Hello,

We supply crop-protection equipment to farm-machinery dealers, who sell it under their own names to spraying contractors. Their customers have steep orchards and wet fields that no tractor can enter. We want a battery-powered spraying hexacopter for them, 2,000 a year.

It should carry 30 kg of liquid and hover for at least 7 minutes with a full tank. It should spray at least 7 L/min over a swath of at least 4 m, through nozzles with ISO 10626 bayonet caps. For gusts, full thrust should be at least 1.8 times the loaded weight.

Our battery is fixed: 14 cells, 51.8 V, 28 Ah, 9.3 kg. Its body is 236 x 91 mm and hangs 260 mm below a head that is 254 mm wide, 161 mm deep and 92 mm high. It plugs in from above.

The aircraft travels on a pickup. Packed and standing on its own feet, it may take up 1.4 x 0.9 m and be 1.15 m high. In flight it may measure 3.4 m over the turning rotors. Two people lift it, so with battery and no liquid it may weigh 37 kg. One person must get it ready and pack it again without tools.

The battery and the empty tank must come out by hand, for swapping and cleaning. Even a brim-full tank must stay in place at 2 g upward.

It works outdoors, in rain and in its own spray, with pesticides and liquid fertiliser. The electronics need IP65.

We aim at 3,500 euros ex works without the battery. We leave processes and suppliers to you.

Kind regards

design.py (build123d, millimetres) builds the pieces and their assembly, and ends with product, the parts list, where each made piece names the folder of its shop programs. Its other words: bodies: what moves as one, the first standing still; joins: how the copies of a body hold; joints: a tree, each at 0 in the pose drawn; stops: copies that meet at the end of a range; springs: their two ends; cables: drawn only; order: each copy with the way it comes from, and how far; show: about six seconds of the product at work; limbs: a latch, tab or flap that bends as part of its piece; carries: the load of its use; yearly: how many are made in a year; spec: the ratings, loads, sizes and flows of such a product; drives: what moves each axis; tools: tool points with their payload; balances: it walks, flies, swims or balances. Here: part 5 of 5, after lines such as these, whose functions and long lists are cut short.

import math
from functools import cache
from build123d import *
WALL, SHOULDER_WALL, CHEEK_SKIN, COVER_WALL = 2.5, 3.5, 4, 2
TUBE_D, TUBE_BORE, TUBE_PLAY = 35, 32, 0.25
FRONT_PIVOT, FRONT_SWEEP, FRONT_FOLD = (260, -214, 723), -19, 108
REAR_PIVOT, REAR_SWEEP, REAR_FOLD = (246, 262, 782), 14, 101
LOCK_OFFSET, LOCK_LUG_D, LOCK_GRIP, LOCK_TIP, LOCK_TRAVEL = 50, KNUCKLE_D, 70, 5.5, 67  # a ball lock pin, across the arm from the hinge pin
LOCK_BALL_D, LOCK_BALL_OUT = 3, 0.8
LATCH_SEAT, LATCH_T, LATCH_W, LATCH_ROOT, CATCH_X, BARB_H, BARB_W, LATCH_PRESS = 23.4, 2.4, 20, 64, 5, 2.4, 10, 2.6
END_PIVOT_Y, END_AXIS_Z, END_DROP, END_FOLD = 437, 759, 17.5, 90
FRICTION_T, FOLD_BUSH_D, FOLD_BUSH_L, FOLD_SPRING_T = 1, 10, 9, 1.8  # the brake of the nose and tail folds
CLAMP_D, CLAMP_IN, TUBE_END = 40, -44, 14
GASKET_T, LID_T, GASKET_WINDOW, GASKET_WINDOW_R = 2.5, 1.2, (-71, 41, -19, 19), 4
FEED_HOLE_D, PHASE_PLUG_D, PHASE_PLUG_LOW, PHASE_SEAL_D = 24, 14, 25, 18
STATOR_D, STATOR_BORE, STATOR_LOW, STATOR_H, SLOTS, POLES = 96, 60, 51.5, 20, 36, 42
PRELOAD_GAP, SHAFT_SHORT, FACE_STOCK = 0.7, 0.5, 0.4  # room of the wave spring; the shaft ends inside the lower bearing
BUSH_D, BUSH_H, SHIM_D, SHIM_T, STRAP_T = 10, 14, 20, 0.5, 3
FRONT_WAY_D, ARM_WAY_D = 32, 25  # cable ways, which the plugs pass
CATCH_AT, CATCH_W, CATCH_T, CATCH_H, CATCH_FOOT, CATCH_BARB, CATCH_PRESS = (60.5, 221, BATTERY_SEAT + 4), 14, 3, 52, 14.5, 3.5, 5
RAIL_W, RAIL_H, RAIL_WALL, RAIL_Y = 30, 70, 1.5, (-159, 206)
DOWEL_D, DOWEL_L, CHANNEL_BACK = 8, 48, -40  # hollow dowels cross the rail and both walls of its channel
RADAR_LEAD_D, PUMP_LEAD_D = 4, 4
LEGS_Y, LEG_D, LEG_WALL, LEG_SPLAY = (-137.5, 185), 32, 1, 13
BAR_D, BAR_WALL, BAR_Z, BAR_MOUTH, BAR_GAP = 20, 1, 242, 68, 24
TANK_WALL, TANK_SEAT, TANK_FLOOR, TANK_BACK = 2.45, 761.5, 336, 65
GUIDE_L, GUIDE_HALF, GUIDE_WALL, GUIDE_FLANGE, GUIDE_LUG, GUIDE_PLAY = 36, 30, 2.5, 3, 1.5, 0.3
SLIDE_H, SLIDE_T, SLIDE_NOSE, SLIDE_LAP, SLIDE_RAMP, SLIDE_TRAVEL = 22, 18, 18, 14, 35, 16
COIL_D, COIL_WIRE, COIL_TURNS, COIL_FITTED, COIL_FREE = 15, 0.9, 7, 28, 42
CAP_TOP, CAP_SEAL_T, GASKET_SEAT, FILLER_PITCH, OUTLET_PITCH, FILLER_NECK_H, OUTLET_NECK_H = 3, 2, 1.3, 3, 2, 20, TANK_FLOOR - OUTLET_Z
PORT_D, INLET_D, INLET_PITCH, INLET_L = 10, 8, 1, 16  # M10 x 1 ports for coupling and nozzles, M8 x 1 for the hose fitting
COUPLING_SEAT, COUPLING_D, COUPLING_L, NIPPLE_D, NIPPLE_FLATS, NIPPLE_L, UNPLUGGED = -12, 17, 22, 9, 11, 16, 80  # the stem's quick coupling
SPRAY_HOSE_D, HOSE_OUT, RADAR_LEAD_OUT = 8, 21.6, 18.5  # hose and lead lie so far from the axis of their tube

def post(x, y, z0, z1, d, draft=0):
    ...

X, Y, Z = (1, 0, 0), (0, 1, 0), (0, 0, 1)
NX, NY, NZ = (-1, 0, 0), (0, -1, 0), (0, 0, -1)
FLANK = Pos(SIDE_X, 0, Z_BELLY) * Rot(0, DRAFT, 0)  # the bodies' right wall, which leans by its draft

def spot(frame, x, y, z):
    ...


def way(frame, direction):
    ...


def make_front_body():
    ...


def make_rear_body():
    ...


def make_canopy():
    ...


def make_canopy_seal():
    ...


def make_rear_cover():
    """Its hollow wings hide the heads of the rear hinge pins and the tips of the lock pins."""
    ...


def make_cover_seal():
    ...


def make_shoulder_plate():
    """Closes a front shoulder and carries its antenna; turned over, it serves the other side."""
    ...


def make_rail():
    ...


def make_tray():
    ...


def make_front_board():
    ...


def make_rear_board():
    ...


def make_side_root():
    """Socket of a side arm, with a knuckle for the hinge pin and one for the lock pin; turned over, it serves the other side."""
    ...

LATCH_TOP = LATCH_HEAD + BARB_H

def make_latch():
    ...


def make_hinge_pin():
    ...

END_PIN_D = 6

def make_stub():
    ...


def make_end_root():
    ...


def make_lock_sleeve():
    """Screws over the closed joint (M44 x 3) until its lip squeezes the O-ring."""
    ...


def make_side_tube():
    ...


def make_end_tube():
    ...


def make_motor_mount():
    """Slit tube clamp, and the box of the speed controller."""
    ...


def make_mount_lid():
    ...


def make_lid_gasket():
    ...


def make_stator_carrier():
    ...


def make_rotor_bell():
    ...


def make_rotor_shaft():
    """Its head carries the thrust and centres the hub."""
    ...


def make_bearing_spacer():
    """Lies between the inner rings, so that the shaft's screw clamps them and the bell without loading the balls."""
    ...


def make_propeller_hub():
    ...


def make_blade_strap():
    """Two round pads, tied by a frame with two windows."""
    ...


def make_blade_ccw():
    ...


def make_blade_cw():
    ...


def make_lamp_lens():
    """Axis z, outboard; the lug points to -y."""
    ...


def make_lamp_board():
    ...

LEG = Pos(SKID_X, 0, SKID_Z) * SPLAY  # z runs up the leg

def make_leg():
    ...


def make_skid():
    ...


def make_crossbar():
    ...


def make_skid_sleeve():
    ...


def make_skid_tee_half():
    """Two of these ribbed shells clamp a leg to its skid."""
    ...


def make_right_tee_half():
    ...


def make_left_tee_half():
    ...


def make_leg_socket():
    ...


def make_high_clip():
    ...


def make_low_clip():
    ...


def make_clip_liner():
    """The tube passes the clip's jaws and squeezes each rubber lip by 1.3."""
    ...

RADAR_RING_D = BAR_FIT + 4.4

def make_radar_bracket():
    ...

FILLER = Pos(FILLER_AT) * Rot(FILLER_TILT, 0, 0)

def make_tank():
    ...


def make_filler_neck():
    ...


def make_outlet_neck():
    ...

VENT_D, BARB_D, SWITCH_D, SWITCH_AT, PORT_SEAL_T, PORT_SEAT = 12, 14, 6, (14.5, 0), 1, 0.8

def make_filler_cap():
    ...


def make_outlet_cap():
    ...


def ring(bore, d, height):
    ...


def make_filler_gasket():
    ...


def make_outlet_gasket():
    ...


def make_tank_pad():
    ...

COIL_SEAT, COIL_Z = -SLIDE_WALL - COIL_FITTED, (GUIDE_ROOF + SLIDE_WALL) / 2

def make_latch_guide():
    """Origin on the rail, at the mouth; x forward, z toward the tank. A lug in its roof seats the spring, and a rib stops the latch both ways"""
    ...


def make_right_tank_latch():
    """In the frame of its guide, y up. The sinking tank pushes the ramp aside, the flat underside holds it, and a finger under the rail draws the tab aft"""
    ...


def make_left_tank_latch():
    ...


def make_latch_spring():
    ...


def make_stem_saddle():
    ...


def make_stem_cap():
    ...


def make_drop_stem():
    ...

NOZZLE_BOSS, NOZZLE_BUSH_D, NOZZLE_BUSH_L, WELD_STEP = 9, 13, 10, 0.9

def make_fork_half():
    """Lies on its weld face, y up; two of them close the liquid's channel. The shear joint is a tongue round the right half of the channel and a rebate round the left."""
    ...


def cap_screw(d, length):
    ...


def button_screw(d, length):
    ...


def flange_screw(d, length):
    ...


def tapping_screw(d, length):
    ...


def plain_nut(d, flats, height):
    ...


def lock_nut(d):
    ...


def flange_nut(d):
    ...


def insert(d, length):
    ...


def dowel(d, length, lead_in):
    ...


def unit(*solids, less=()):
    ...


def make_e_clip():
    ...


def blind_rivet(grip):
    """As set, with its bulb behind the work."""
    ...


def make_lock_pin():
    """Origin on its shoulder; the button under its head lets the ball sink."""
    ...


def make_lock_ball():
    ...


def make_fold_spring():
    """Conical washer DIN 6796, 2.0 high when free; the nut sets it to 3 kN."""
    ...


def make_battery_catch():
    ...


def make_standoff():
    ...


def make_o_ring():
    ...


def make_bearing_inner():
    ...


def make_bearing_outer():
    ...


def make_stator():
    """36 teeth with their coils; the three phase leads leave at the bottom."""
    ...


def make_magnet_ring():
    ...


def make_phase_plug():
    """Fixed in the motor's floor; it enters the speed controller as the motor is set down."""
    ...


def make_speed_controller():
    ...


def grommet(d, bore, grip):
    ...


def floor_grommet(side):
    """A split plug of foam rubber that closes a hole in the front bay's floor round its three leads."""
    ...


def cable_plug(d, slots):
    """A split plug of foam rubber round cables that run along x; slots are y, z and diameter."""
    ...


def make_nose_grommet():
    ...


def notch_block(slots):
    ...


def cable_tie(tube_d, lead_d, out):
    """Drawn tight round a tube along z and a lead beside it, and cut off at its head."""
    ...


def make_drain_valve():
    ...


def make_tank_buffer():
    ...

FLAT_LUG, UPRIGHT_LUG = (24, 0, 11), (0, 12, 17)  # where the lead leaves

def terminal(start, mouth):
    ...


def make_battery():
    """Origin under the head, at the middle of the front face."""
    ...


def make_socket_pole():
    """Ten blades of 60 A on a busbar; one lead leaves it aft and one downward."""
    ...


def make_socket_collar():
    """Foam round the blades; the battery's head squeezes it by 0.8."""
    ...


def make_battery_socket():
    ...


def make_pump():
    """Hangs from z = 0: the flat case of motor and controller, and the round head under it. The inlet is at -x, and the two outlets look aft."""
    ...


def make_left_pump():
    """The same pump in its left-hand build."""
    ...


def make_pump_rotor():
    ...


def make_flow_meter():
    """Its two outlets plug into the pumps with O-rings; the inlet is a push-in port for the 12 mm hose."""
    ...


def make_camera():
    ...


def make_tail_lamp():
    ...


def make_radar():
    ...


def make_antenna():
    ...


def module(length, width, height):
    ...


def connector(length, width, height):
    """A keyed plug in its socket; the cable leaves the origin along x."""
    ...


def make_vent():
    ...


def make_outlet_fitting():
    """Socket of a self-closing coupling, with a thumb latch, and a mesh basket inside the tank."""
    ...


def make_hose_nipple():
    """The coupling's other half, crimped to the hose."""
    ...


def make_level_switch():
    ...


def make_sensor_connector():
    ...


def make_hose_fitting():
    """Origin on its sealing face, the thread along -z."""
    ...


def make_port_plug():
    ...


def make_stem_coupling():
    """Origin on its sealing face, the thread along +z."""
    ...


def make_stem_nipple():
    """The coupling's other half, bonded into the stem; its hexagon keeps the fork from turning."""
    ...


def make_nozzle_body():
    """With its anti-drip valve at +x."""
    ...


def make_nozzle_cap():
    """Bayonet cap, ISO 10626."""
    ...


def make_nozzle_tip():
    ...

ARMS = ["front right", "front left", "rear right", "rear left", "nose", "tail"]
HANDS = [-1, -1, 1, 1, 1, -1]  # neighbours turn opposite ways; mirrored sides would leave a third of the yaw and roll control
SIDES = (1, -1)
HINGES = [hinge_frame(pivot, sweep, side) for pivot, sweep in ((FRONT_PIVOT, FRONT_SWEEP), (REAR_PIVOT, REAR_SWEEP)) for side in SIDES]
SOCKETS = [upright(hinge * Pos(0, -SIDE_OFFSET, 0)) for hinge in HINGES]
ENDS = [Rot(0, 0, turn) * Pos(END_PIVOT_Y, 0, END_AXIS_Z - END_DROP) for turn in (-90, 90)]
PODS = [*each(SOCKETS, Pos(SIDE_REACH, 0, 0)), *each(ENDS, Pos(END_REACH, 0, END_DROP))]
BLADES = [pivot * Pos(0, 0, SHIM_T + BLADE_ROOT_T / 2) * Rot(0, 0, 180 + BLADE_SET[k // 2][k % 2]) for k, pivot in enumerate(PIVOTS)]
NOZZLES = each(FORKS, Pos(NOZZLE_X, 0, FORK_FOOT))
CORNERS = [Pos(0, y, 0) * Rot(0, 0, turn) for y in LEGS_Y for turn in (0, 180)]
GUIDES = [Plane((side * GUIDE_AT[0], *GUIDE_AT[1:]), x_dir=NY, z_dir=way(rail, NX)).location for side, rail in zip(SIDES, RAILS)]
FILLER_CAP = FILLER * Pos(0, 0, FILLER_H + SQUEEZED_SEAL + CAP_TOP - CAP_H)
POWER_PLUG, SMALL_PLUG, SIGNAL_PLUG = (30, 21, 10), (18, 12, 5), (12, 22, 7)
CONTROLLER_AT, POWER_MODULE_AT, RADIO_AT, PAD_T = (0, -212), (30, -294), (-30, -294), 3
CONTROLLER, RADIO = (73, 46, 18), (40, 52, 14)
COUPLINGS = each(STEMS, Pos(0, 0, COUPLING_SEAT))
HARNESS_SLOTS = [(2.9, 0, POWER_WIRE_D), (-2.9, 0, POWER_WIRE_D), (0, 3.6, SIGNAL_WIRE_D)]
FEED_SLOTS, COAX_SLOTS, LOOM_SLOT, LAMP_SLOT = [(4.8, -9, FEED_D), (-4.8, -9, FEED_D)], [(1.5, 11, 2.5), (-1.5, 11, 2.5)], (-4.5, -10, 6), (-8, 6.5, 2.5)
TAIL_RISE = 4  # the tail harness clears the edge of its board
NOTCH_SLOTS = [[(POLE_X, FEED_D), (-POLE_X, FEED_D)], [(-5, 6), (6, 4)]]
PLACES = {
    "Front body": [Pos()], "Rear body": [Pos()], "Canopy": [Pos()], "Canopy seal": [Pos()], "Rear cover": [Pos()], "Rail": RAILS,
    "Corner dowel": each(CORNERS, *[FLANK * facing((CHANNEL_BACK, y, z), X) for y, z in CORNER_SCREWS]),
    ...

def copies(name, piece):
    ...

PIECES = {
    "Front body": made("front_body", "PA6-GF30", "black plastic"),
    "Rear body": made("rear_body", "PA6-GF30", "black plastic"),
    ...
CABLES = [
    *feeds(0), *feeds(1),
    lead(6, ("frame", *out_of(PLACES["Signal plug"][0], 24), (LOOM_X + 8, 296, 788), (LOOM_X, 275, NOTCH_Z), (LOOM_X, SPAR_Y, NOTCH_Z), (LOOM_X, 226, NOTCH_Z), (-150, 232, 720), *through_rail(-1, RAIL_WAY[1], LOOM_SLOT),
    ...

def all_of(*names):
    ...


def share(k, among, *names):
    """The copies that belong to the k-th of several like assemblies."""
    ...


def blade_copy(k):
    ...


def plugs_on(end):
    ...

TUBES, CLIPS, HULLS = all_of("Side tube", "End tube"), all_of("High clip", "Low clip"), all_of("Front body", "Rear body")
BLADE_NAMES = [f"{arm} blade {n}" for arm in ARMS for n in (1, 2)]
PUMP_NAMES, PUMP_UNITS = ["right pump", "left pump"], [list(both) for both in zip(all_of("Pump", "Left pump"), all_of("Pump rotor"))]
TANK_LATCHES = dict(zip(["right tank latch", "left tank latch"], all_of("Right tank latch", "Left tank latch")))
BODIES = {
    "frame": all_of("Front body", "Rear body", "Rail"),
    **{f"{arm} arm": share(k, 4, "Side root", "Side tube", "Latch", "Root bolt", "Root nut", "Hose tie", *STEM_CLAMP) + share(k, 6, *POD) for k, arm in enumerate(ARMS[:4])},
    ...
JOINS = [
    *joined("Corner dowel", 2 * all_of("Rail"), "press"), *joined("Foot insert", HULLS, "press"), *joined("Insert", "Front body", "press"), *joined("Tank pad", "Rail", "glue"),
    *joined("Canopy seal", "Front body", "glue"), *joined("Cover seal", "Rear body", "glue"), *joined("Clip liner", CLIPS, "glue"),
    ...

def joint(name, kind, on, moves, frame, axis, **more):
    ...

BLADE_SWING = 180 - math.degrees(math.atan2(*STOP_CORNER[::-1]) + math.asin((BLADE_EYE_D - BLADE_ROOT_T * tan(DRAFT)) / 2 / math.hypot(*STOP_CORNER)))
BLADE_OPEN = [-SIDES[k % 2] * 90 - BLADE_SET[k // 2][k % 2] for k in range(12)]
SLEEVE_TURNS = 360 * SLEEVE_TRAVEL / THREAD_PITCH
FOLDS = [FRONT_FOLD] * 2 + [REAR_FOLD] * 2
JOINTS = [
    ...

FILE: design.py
    *[joint(f"{arm} rotor", "hinge", f"{arm} arm", f"{arm} rotor", PODS[k] * Pos(0, 0, STATOR_LOW), Z) for k, arm in enumerate(ARMS)],
    *[joint(name, "hinge", f"{ARMS[k // 2]} rotor", name, BLADES[k], Z, range=[BLADE_OPEN[k] - BLADE_SWING, BLADE_OPEN[k] + BLADE_SWING], after={BLADE_NAMES[k ^ 1]: BLADE_OPEN[k ^ 1]},
            holds_by=[f"Blade washer-{2 * k + 2}", blade_copy(k)]) for k, name in enumerate(BLADE_NAMES)],
    *[joint(f"{arm} coupling", "slide", f"{arm} arm", f"{arm} drop bar", COUPLINGS[k], NZ, range=[0, UNPLUGGED], comes_out=True,
            holds_by=share(k, 4, "Stem nipple", "Stem coupling")) for k, arm in enumerate(ARMS[:4])],
    *[joint(name, "hinge", "frame", name, PLACES["Pump rotor"][k], Z) for k, name in enumerate(PUMP_NAMES)],
    # The tank rests on its shoulder, between the rails, the front body and two buffers, and two latches hold it down. One hand pulls on its handle
    # while the other draws the latches in turn: the side that is freed first rises, and its hip keeps that latch back. A catch keeps the battery on its socket
    *[joint(name, "slide", "frame", name, guide * Pos(0, 0, COIL_Z), NX, range=[0, SLIDE_TRAVEL]) for name, guide in zip(TANK_LATCHES, GUIDES)],
    joint("hose coupling", "slide", "tank", "hose nipple", PLACES["Hose nipple"][0], Z, range=[0, 16], comes_out=True, holds_by=all_of("Hose nipple", "Outlet strainer")),
    joint("sensor coupling", "slide", "tank", "sensor connector", PLACES["Sensor connector"][0], Z, range=[0, 9], comes_out=True, holds_by=all_of("Sensor connector", "Level switch")),
    joint("tank lift", "slide", "frame", "tank", Pos(0, 0, TANK_SEAT), Z, range=[0, 600], after={"hose coupling": 16, "sensor coupling": 9, **dict.fromkeys(TANK_LATCHES, SLIDE_TRAVEL)},
          loose=True, holds_by=all_of("Right tank latch", "Tank")),
    joint("battery lift", "slide", "frame", "battery", PLACES["Battery"][0], Z, range=[0, 320], after={"battery catch": CATCH_PRESS}, loose=True),
    joint("filler", "screw", "tank", "filler cap", FILLER_CAP, Z, pitch=FILLER_PITCH, range=[0, 7 * 360], comes_out=True),
]
LIMBS = [{"name": f"{arm} latch", "of": f"Latch-{k + 1}", "box": [[-10, -LATCH_W, LATCH_SEAT - 4], [LATCH_ROOT - 3, LATCH_W, LATCH_TOP + 5]],
          "at": spot(SOCKETS[k], LATCH_ROOT - 3, 0, LATCH_TOP - LATCH_T / 2), "axis": way(SOCKETS[k], NY), "range": [0, LATCH_PRESS]} for k, arm in enumerate(ARMS[:4])]
LIMBS += [{"name": "battery catch", "of": "Battery catch-1", "box": [[-10, -CATCH_W, 8], [10, CATCH_W, 2 * CATCH_H]], "at": spot(Pos(CATCH_AT), CATCH_T / 2, 0, 8), "axis": Y, "range": [0, CATCH_PRESS]}]
STOPS = [
    *[{"joint": f"{arm} fold", "at": at, "between": between} for k, arm in enumerate(ARMS[:4]) for at, between in ((0, [f"Side root-{k + 1}", HULLS[k // 2]]), (FOLDS[k], [TUBES[k], f"Clip liner-{(k ^ 2) + 1}"]))],
    *[{"joint": f"{arm} fold", "at": at, "between": share(k, 2, "End root", "Stub")} for k, arm in enumerate(ARMS[4:]) for at in (0, END_FOLD)],
    *[{"joint": name, "at": BLADE_OPEN[k] + side * BLADE_SWING, "between": [blade_copy(k), f"Propeller hub-{k // 2 + 1}"]} for k, name in enumerate(BLADE_NAMES) for side in SIDES],
    *[{"joint": name, "at": at, "between": [latch, guide]} for (name, latch), guide in zip(TANK_LATCHES.items(), all_of("Latch guide")) for at in (0, SLIDE_TRAVEL)],
]
SPRINGS = [{"copy": spring, "from": ["frame", spot(place, 0, 0, 0)], "to": [name, spot(place, 0, 0, COIL_FITTED)]} for name, spring, place in zip(TANK_LATCHES, all_of("Latch spring"), PLACES["Latch spring"])]
# A rotor lifts 103 N at 2900 rpm and 4.4 N m, which hovers 63 kg, and 214 N at 4200 rpm and 9 N m: 2.1 times the loaded weight.
# Each pump gives 4 L/min, 1 L/min a nozzle.
DRIVES = [*[{"joint": f"{arm} rotor", "by": share(k, 6, "Stator", "Magnet ring"), "rated": 4.5, "peak": 9, "speed": 4300 * 6} for k, arm in enumerate(ARMS)],
          *[{"joint": name, "by": PUMP_UNITS[k], "rated": 0.15, "peak": 0.3, "speed": 3000 * 6} for k, name in enumerate(PUMP_NAMES)]]


# ---------------------------------------------------------------- order of assembly
def put(names, direction=None, travel=40, frame=Pos()):
    step = {"put": [names] if isinstance(names, str) else names}
    return {**step, "from": way(frame, direction), "travel": travel} if direction else step


def fit(names, direction=Z, travel=30):
    """Steps for copies that each come along a direction of their own frame; parallel ones go in together."""
    steps = {}
    for copy in names:
        name, _, number = copy.rpartition("-")
        along = way(PLACES[name][int(number) - 1], direction)
        steps.setdefault((name, *[round(v, 4) + 0 for v in along]), put([], along, travel))["put"].append(copy)
    return list(steps.values())


def group(name, *steps):
    return {"group": name, "steps": list(steps)}


def pod_steps(k):
    """The motor is built aside; mount, controller, lid, motor and lamp then go onto the tube.
    Bell, shaft and magnet ring are balanced as one to G 6.3, with epoxy putty between the bell's ribs, before they go in."""
    own, arm, pod = lambda *names: share(k, 6, *names), ARMS[k], PODS[k]
    lower, upper = zip(own("Bearing outer ring"), own("Bearing inner ring"))
    return [*fit(own("Motor mount"), X, 110), *fit(own("Clamp screw", "Mount rivet", "Speed controller", "Controller screw, thread lock")),
            group(f"{arm} lid", put(own("Mount lid")), *fit(own("Lid gasket"), NZ), *fit(own("Phase grommet"))), put(f"@{arm} lid", Z), *fit(own("Lid screw")),
            group(f"{arm} motor", put(own("Stator carrier")), put(list(lower), NZ), *fit(own("Bearing spacer", "Preload washer")), put(list(upper), Z),
                  *fit(own("Stator")), *fit(own("Phase connector"), NZ),
                  group(f"{arm} bell", put(own("Rotor bell")), *fit(own("Rotor shaft"), Z, 40), *fit(own("Magnet ring"), NZ)), put(f"@{arm} bell", Z),
                  *fit(own("Thrust washer", "Shaft screw, thread lock"))),
            put(f"@{arm} motor", Z), *fit(own("Motor screw"), Z, 60), *fit(own("Lamp board", "Lamp lens", "Lens screw"))]


def side_arm_steps(k):
    own, arm = lambda *names: share(k, 4, *names), ARMS[k]
    return [group(f"{arm} boom", put(own("Side root")), *fit(own("Side tube"), X, 80), *fit(own("Latch")), *fit(own("Root bolt"), Z, 60), *fit(own("Root nut")), *pod_steps(k)),
            put(f"@{arm} boom", X, 60, HINGES[k]), *fit(own("Hinge pin"), Z, 90), *fit(own("Pin clip"), NX, 12),
            put(own("Lock pin"), NZ, 85), put(own("Lock ball"), X, 4)]  # the ball springs out once the pin is home


def end_arm_steps(k):
    own, arm = lambda *names: share(k, 2, *names), ARMS[k + 4]
    return [group(f"{arm} boom", put(own("End root")), *fit(own("End tube"), X, 80), *fit(own("Tube pin"), Z, 50)),
            put(f"@{arm} boom", X, 80, ENDS[k]), put(own("Friction washer"), NZ, 20), *fit(own("Fold bush", "Fold bolt", "Fold spring washer", "Fold nut"), Z, 55),
            *fit(own("Sleeve O-ring", "Lock sleeve"), Z, 600), *pod_steps(k + 4)]


def drop_bar_steps(k):
    own, arm = lambda *names: share(k, 4, *names), ARMS[k]
    return [group(f"{arm} sprayer", put(own("Fork half")[0]), *fit(own("Fork half")[1:]), put(own("Nozzle bush"), NZ), put(own("Nozzle seal"), NZ),
                  *[put(share(2 * k + j, 8, "Nozzle body", "Nozzle cap", "Nozzle tip"), NZ) for j in (0, 1)],
                  *fit(own("Drop stem"), Z, 45), put(own("Stem nipple", "Stem coupling"), Z), *fit(own("Stem saddle", "Hose fitting", "Port stopper"))),
            put(f"@{arm} sprayer", NZ), *fit(own("Stem cap", "Saddle screw"))]


def rail_steps(k):
    """The latch is pushed tail first against its spring and pressed into the guide; the three are riveted to the rail."""
    own, (name, latch) = lambda *names: share(k, 2, *names), list(TANK_LATCHES.items())[k]
    return [group(f"rail {k + 1}", put(own("Rail")),
                  group(f"{name} set", put(own("Latch guide")), put(own("Latch spring"), NZ, 30, GUIDES[k]), *fit([latch], NZ)), put(f"@{name} set", Z, 30, GUIDES[k]),
                  *fit(own("Guide rivet", "Tank pad"))),
            put(f"@rail {k + 1}", Y, 70)]


def corner_nut_steps(k):
    """Lowered behind the channel's inner wall and run onto their screws, the lower pair first."""
    nuts, inward = share(k, 4, "Corner nut"), way(CORNERS[k] * FLANK, (-12.5, 0, 0))
    return [{"put": nuts[row::2], "path": [inward, (0, 0, 130)]} for row in (0, 1)]


def propeller_steps(k):
    """The blades are weighed on a moment scale and fitted in pairs that match within 10 g mm."""
    own = lambda *names: share(k, 6, *names)
    return [*fit(own("Propeller hub", "Hub screw, thread lock", "Blade bush")), *fit(own("Blade washer")[::2]), *fit([blade_copy(2 * k), blade_copy(2 * k + 1)]),
            *fit(own("Blade washer")[1::2]), *fit(own("Wave washer", "Blade strap", "Blade bolt, thread lock"))]


def trestle_steps(k):
    """Two legs on their crossbar, with the radar."""
    own, name = lambda *names: share(k, 2, *names), ("front trestle", "rear trestle")[k]
    bolts, nuts = ([copy for j, copy in enumerate(own(kind)) if j % 4 > 1] for kind in ("Gear bolt", "Gear nut"))
    return [group(name, put(own("Crossbar")), *fit(own("Radar bracket"), Z, 300), *fit(own("Bracket rivet")), *fit(own("Radar"), X, 80), *fit(own("Radar screw"), Z, 12),
                  *fit(own("Right tee half"), NY), *fit(own("Leg", "Left tee half"), Y, 50), *fit(own("Crossbar bolt"), Z, 45), *fit(own("Crossbar nut")),
                  *fit(own("Leg socket"), way(LEG, Z), 70), *fit(bolts, Z, 60), *fit(nuts)),
            put(f"@{name}", NZ, 90), {"put": own("Foot screw"), "path": [[0, 0, -80], [0, (-400, 400)[k], 0]]}]


# Each harness is drawn, plug first, through mount, tube and hinge before the pod is closed, and all cables and hoses are plugged before the covers go on; they have no steps
ORDER = [
    put("Front body-1"), *fit(all_of("Insert") + all_of("Foot insert")[:4]),
    *rail_steps(0), *rail_steps(1),
    put("Rear body-1", Y, 150), *fit(all_of("Foot insert")[4:] + all_of("Belly grommet", "Hose grommet", "Drain valve", "Tank buffer")),
    *trestle_steps(0), *trestle_steps(1), *fit(all_of("Corner dowel"), Z, 55), *fit(CLIPS, X), *fit(all_of("Corner screw"), Z, 62),
    *[step for k in range(4) for step in corner_nut_steps(k)], *fit(all_of("Clip liner")),
    *fit(all_of("Skid tee half")[::2], X), *fit(all_of("Skid"), Y, 720), *fit(all_of("Skid tee half")[1::2], X),
    *fit([copy for j, copy in enumerate(all_of("Gear bolt", "Gear nut")) if j % 4 < 2], Z, 60), *fit(all_of("Skid sleeve"), Z, 240),
    *fit(all_of("Stub"), X, 80), *fit(all_of("Stub screw"), Z, 65),
    *[step for k in range(4) for step in side_arm_steps(k)], *end_arm_steps(0), *end_arm_steps(1),
    *fit(all_of("Right way grommet", "Left way grommet"), X, 8), *fit(all_of("Rear way grommet", "Nose grommet", "Tail grommet"), NX, 10),
    group("rear board", put("Rear power board-1"), put(plugs_on(1), Z)), put("@rear board", Z, 80), *fit(all_of("Board screw")),
    put(all_of("Battery socket", "Socket pole", "Socket collar"), Z), *fit(all_of("Socket screw", "Battery catch", "Catch screw", "Feed grommet", "Loom grommet")),
    group("front board", put("Front power board-1"), put(plugs_on(-1), Z)), put("@front board", Z, 160),
    *fit(all_of("Standoff", "Tray", "Tray screw", "Damping pad", "Flight controller", "Satellite receiver", "Power module", "Radio")),
    group("pump set", put("Flow meter-1"), *[put(pump, side, 30) for pump, side in zip(PUMP_UNITS, (X, NX))]), put("@pump set", NZ),
    *fit(all_of("Camera", "Tail lamp"), NZ), *fit(all_of("Belly screw"), Z, 50),
    *[step for k in (0, 1) for step in (group(f"antenna {k + 1}", put(f"Shoulder plate-{k + 1}"), *fit(share(k, 2, "Antenna", "Antenna nut"))), put(f"@antenna {k + 1}", Z))],
    *fit(all_of("Plate screw"), Z, 12), *[step for k in range(4) for step in drop_bar_steps(k)],
    *fit(all_of("Right floor grommet", "Left floor grommet"), NZ, 10), {**put(all_of("Hose tie", "Lead tie")), "in_place": "tied"},
    *fit(all_of("Canopy seal", "Canopy", "Canopy screw", "Cover seal", "Rear cover", "Cover screw"), Z, 110),
    group("full tank", put("Tank-1"), *fit(all_of("Filler neck", "Outlet neck", "Outlet gasket", "Filler gasket")),
          group("outlet", put("Outlet cap-1"), *fit(all_of("Strainer seal", "Sensor seal")), put(all_of("Outlet strainer", "Hose nipple"), NZ, 50), put(all_of("Level switch", "Sensor connector"), NZ, 50),
                *fit(all_of("Strainer nut", "Sensor nut"), Z, 50)), put("@outlet", NZ, 60),
          group("lid", put("Filler cap-1"), *fit(all_of("Vent seal", "Vent", "Vent nut"))), put("@lid", Z, 45, FILLER)),
    {**put("@full tank", Z, 620), "aside": dict.fromkeys(TANK_LATCHES.values(), (0, SLIDE_TRAVEL, 0))},
    put("Battery-1", Z, 340), *[step for k in range(6) for step in propeller_steps(k)],
]


def moves(arms, **values):
    return {f"{arm} {name.replace('_', ' ')}": value for arm in arms for name, value in values.items()}


RUN = 4 * 360
SHOW = [
    {"move": dict(zip(BLADE_NAMES, BLADE_OPEN)), "seconds": 1},
    {"move": {**{f"{arm} rotor": hand * (RUN - 180 * (arm in ARMS[:2])) for arm, hand in zip(ARMS, HANDS)}, **dict.fromkeys(PUMP_NAMES, RUN)}, "light": True, "seconds": 3, "steady": True},
    {"move": {**dict.fromkeys(BLADE_NAMES, 0), **moves(ARMS[4:], lock=SLEEVE_TURNS), **moves(ARMS[:4], pin_button=LOCK_BALL_OUT)}, "seconds": 1},
    {"move": {**moves(ARMS[4:], fold=END_FOLD), **moves(ARMS[2:4], coupling=UNPLUGGED), **moves(ARMS[:4], lock=LOCK_TRAVEL, latch=LATCH_PRESS)}, "seconds": 1},
    {"move": {**moves(ARMS[2:4], fold=REAR_FOLD), **moves(ARMS[4:], lock=0)}, "seconds": 1},
    {"move": {**moves(ARMS[:2], rotor=HANDS[0] * RUN), **moves(ARMS[2:4], coupling=0)}, "seconds": 0.5},
    {"move": moves(ARMS[:2], fold=FRONT_FOLD), "seconds": 1},
    {"move": moves(ARMS[:4], lock=0, latch=0), "seconds": 0.3},
    {"move": moves(ARMS[:4], pin_button=0), "seconds": 0.2},
]

if __name__ == "__main__":
    assembly = Compound(children=[
        *copies("Front body", make_front_body()),  # Front body
        *copies("Rear body", make_rear_body()),  # Rear body
        *copies("Canopy", make_canopy()),  # Canopy
        *copies("Rear cover", make_rear_cover()),  # Rear cover
        *copies("Rail", make_rail()),  # Rail
        *copies("Shoulder plate", make_shoulder_plate()),  # Shoulder plate
        *copies("Tank pad", make_tank_pad()),  # Tank pad
        *copies("Latch guide", make_latch_guide()),  # Latch guide
        *copies("Right tank latch", make_right_tank_latch()),  # Right tank latch
        *copies("Left tank latch", make_left_tank_latch()),  # Left tank latch
        *copies("Latch spring", make_latch_spring()),  # Latch spring
        *copies("Leg socket", make_leg_socket()),  # Leg socket
        *copies("Leg", make_leg()),  # Leg
        *copies("Skid tee half", make_skid_tee_half()),  # Skid tee half
        *copies("Right tee half", make_right_tee_half()),  # Right tee half
        *copies("Left tee half", make_left_tee_half()),  # Left tee half
        *copies("Crossbar", make_crossbar()),  # Crossbar
        *copies("Skid", make_skid()),  # Skid
        *copies("Skid sleeve", make_skid_sleeve()),  # Skid sleeve
        *copies("High clip", make_high_clip()),  # High clip
        *copies("Low clip", make_low_clip()),  # Low clip
        *copies("Clip liner", make_clip_liner()),  # Clip liner
        *copies("Radar bracket", make_radar_bracket()),  # Radar bracket
        *copies("Side root", make_side_root()),  # Side root
        *copies("Latch", make_latch()),  # Latch
        *copies("Battery catch", make_battery_catch()),  # Battery catch
        *copies("Hinge pin", make_hinge_pin()),  # Hinge pin
        *copies("Stub", make_stub()),  # Stub
        *copies("End root", make_end_root()),  # End root
        *copies("Lock sleeve", make_lock_sleeve()),  # Lock sleeve
        *copies("Motor mount", make_motor_mount()),  # Motor mount

        *copies("Lid gasket", make_lid_gasket()),  # Lid gasket
        *copies("Mount lid", make_mount_lid()),  # Mount lid
        *copies("Stator carrier", make_stator_carrier()),  # Stator carrier
        *copies("Rotor bell", make_rotor_bell()),  # Rotor bell
        *copies("Rotor shaft", make_rotor_shaft()),  # Rotor shaft
        *copies("Bearing spacer", make_bearing_spacer()),  # Bearing spacer
        *copies("Lamp board", make_lamp_board()),  # Lamp board
        *copies("Lamp lens", make_lamp_lens()),  # Lamp lens
        *copies("Propeller hub", make_propeller_hub()),  # Propeller hub
        *copies("Blade CCW", make_blade_ccw()),  # Blade CCW
        *copies("Blade CW", make_blade_cw()),  # Blade CW
        *copies("Blade strap", make_blade_strap()),  # Blade strap
        *copies("Tank", make_tank()),  # Tank
        *copies("Filler neck", make_filler_neck()),  # Filler neck
        *copies("Outlet neck", make_outlet_neck()),  # Outlet neck
        *copies("Filler gasket", make_filler_gasket()),  # Filler gasket
        *copies("Filler cap", make_filler_cap()),  # Filler cap
        *copies("Outlet gasket", make_outlet_gasket()),  # Outlet gasket
        *copies("Outlet cap", make_outlet_cap()),  # Outlet cap
        *copies("Stem saddle", make_stem_saddle()),  # Stem saddle
        *copies("Stem cap", make_stem_cap()),  # Stem cap
        *copies("Drop stem", make_drop_stem()),  # Drop stem
        *copies("Fork half", make_fork_half()),  # Fork half
        *copies("Rear power board", make_rear_board()),  # Rear power board
        *copies("Front power board", make_front_board()),  # Front power board
        *copies("Tray", make_tray()),  # Tray
        *copies("Bracket rivet", blind_rivet((RADAR_RING_D - BAR_D) / 2 + BAR_WALL)),  # Bracket rivet
        *copies("Mount rivet", blind_rivet((CLAMP_D - TUBE_BORE) / 2 + 0.08)),  # Mount rivet
        *copies("Guide rivet", blind_rivet(GUIDE_FLANGE + RAIL_WALL)),  # Guide rivet
        *copies("Antenna", make_antenna()),  # Antenna
        *copies("Radar", make_radar()),  # Radar
        *copies("Side tube", make_side_tube()),  # Side tube
        *copies("End tube", make_end_tube()),  # End tube
        *copies("Speed controller", make_speed_controller()),  # Speed controller
        *copies("Phase grommet", grommet(PHASE_SEAL_D, PHASE_PLUG_D - 0.5, LID_T)),  # Phase grommet
        *copies("Canopy seal", make_canopy_seal()),  # Canopy seal
        *copies("Hose grommet", grommet(12, 8.2, WALL + 1)),  # Hose grommet
        *copies("Belly grommet", grommet(16, 11, WALL)),  # Belly grommet
        *copies("Right floor grommet", floor_grommet(1)),  # Right floor grommet
        *copies("Left floor grommet", floor_grommet(-1)),  # Left floor grommet
        *copies("Hose tie", cable_tie(TUBE_D, SPRAY_HOSE_D, HOSE_OUT)),  # Hose tie
        *copies("Lead tie", cable_tie(LEG_D, RADAR_LEAD_D, RADAR_LEAD_OUT)),  # Lead tie
        *copies("Right way grommet", cable_plug(FRONT_WAY_D, HARNESS_SLOTS + COAX_SLOTS + FEED_SLOTS)),  # Right way grommet
        *copies("Left way grommet", cable_plug(FRONT_WAY_D, [*HARNESS_SLOTS, *COAX_SLOTS, LOOM_SLOT])),  # Left way grommet
        *copies("Rear way grommet", cable_plug(ARM_WAY_D, HARNESS_SLOTS)),  # Rear way grommet
        *copies("Nose grommet", make_nose_grommet()),  # Nose grommet
        *copies("Tail grommet", cable_plug(ARM_WAY_D, [*[(y, z + TAIL_RISE, d) for y, z, d in HARNESS_SLOTS], LAMP_SLOT])),  # Tail grommet
        *copies("Feed grommet", notch_block(NOTCH_SLOTS[0])),  # Feed grommet
        *copies("Loom grommet", notch_block(NOTCH_SLOTS[1])),  # Loom grommet
        *copies("Cover seal", make_cover_seal()),  # Cover seal
        *copies("Drain valve", make_drain_valve()),  # Drain valve
        *copies("Tank buffer", make_tank_buffer()),  # Tank buffer
        *copies("Stator", make_stator()),  # Stator
        *copies("Magnet ring", make_magnet_ring()),  # Magnet ring
        *copies("Thrust washer", ring(5.3, 15, 1.2)),  # Thrust washer
        *copies("Blade bush", ring(5.2, BUSH_D, BUSH_H)),  # Blade bush
        *copies("Preload washer", ring(20, 23.7, PRELOAD_GAP)),  # Preload washer
        *copies("Lock pin", make_lock_pin()),  # Lock pin
        *copies("Lock ball", make_lock_ball()),  # Lock ball
        *copies("Friction washer", ring(6.2, 14, FRICTION_T)),  # Friction washer
        *copies("Fold bush", ring(END_PIN_D + 0.1, FOLD_BUSH_D, FOLD_BUSH_L)),  # Fold bush
        *copies("Fold spring washer", make_fold_spring()),  # Fold spring washer
        *copies("Corner dowel", unit(dowel(DOWEL_D, DOWEL_L, 0.3), less=[post(0, 0, 0, DOWEL_L, 5.3)])),  # Corner dowel
        *copies("Corner nut", flange_nut(5)),  # Corner nut
        *copies("Vent", make_vent()),  # Vent
        *copies("Outlet strainer", make_outlet_fitting()),  # Outlet strainer
        *copies("Level switch", make_level_switch()),  # Level switch
        *copies("Hose nipple", make_hose_nipple()),  # Hose nipple
        *copies("Sensor connector", make_sensor_connector()),  # Sensor connector
        *copies("Vent seal", ring(VENT_D, 16, PORT_SEAL_T)),  # Vent seal
        *copies("Vent nut", plain_nut(VENT_D, 17, 7)),  # Vent nut
        *copies("Strainer seal", ring(BARB_D, 18, PORT_SEAL_T)),  # Strainer seal
        *copies("Strainer nut", plain_nut(BARB_D, 18, 7)),  # Strainer nut
        *copies("Sensor seal", ring(SWITCH_D, 9, PORT_SEAL_T)),  # Sensor seal
        *copies("Sensor nut", plain_nut(SWITCH_D, 9, 7)),  # Sensor nut
        *copies("Pump", make_pump()),  # Pump
        *copies("Left pump", make_left_pump()),  # Left pump
        *copies("Pump rotor", make_pump_rotor()),  # Pump rotor
        *copies("Flow meter", make_flow_meter()),  # Flow meter
        *copies("Hose fitting", make_hose_fitting()),  # Hose fitting
        *copies("Port stopper", make_port_plug()),  # Port stopper
        *copies("Stem coupling", make_stem_coupling()),  # Stem coupling
        *copies("Stem nipple", make_stem_nipple()),  # Stem nipple
        *copies("Nozzle bush", ring(PORT_D, NOZZLE_BUSH_D, NOZZLE_BUSH_L)),  # Nozzle bush
        *copies("Nozzle seal", ring(PORT_D, 15, PORT_SEAL_T)),  # Nozzle seal
        *copies("Nozzle body", make_nozzle_body()),  # Nozzle body
        *copies("Nozzle cap", make_nozzle_cap()),  # Nozzle cap
        *copies("Nozzle tip", make_nozzle_tip()),  # Nozzle tip
        *copies("Battery", make_battery()),  # Battery
        *copies("Socket pole", make_socket_pole()),  # Socket pole
        *copies("Battery socket", make_battery_socket()),  # Battery socket
        *copies("Socket collar", make_socket_collar()),  # Socket collar
        *copies("Standoff", make_standoff()),  # Standoff
        *copies("Arm plug", connector(*POWER_PLUG)),  # Arm plug
        *copies("Rear terminal", terminal((*UPRIGHT_LUG[:2], 5), UPRIGHT_LUG)),  # Rear terminal
        *copies("Front terminal", terminal((9, *FLAT_LUG[1:]), FLAT_LUG)),  # Front terminal
        *copies("Phase connector", make_phase_plug()),  # Phase connector
        *copies("Small plug", connector(*SMALL_PLUG)),  # Small plug
        *copies("Signal plug", connector(*SIGNAL_PLUG)),  # Signal plug
        *copies("Damping pad", module(*CONTROLLER[:2], PAD_T)),  # Damping pad
        *copies("Flight controller", module(*CONTROLLER)),  # Flight controller
        *copies("Satellite receiver", module(46, 40, 14)),  # Satellite receiver
        *copies("Power module", module(40, 52, 16)),  # Power module
        *copies("Radio", module(*RADIO)),  # Radio
        *copies("Camera", make_camera()),  # Camera
        *copies("Tail lamp", make_tail_lamp()),  # Tail lamp
        *copies("Corner screw", flange_screw(5, 60)),  # Corner screw
        *copies("Foot screw", button_screw(4, 12)),  # Foot screw
        *copies("Canopy screw", cap_screw(3, 8)),  # Canopy screw
        *copies("Cover screw", tapping_screw(2.9, 9.5)),  # Cover screw
        *copies("Plate screw", tapping_screw(2.9, 9.5)),  # Plate screw
        *copies("Gear bolt", cap_screw(4, 50)),  # Gear bolt
        *copies("Crossbar bolt", button_screw(4, 35)),  # Crossbar bolt
        *copies("Radar screw", button_screw(4, 10)),  # Radar screw
        *copies("Root bolt", cap_screw(4, 60)),  # Root bolt
        *copies("Stub screw", cap_screw(5, 12)),  # Stub screw
        *copies("Clamp screw", cap_screw(3, 14)),  # Clamp screw
        *copies("Controller screw, thread lock", cap_screw(3, 6)),  # Controller screw, thread lock
        *copies("Lid screw", button_screw(3, 8)),  # Lid screw
        *copies("Motor screw", cap_screw(4, 28)),  # Motor screw
        *copies("Shaft screw, thread lock", button_screw(5, 10)),  # Shaft screw, thread lock
        *copies("Lens screw", button_screw(3, 12)),  # Lens screw
        *copies("Hub screw, thread lock", button_screw(4, 12)),  # Hub screw, thread lock
        *copies("Blade bolt, thread lock", button_screw(5, 25)),  # Blade bolt, thread lock
        *copies("Belly screw", tapping_screw(3.5, 13)),  # Belly screw
        *copies("Saddle screw", tapping_screw(3.5, 13)),  # Saddle screw
        *copies("Socket screw", tapping_screw(3.5, 13)),  # Socket screw
        *copies("Catch screw", tapping_screw(3.5, 16)),  # Catch screw
        *copies("Board screw", tapping_screw(2.9, 9.5)),  # Board screw
        *copies("Tray screw", button_screw(3, 8)),  # Tray screw
        *copies("Gear nut", lock_nut(4)),  # Gear nut
        *copies("Crossbar nut", lock_nut(4)),  # Crossbar nut
        *copies("Root nut", lock_nut(4)),  # Root nut
        *copies("Antenna nut", plain_nut(8, 13, 4)),  # Antenna nut
        *copies("Fold bolt", button_screw(6, 50)),  # Fold bolt
        *copies("Fold nut", lock_nut(6)),  # Fold nut
        *copies("Foot insert", insert(4, 8)),  # Foot insert
        *copies("Insert", insert(3, 6)),  # Insert
        *copies("Pin clip", make_e_clip()),  # Pin clip
        *copies("Tube pin", dowel(4, 40, 0.4)),  # Tube pin
        *copies("Sleeve O-ring", make_o_ring()),  # Sleeve O-ring
        *copies("Bearing outer ring", make_bearing_outer()),  # Bearing outer ring
        *copies("Bearing inner ring", make_bearing_inner()),  # Bearing inner ring
        *copies("Blade washer", ring(BUSH_D + 0.1, SHIM_D, SHIM_T)),  # Blade washer
        *copies("Wave washer", ring(10.5, 20, 0.5)),  # Wave washer
    ])

product = {
    "name": "Agricultural spraying hexacopter drone",
    "yearly": 2000,
    "pieces": PIECES, "bodies": BODIES, "joins": JOINS, "joints": JOINTS, "limbs": LIMBS, "stops": STOPS, "springs": SPRINGS, "drives": DRIVES,
    "tools": [{"on": "Tank-1", "at": [0, -30, TANK_SEAT], "payload_kg": 30}],
    "carries": [{"on": ["Tank-1"], "newtons": 300}],
    "balances": True,
    "cables": CABLES, "order": ORDER, "show": SHOW,
    # IP65 is still to be tested; it is meant for the potted units, for the battery's connector under its collar and for both electronics bays, which have foam seals under their covers, grommets in every cable way and drain valves
    "spec": {"grams": 29050, "volts": 51.8, "watts": 9500, "run_hours": 0.12, "ip": 65, "rpm": 2900, "use": "outdoor, wet", "size": [None, 2148, 1030],
             "flows": [{"of": "water", "bar": 4, "in": spot(PLACES["Hose fitting"][0], 0, 0, INLET_L - 3), "out": spot(nozzle, 0, 0, -55), "bore": 3} for nozzle in NOZZLES[:2]]},
}
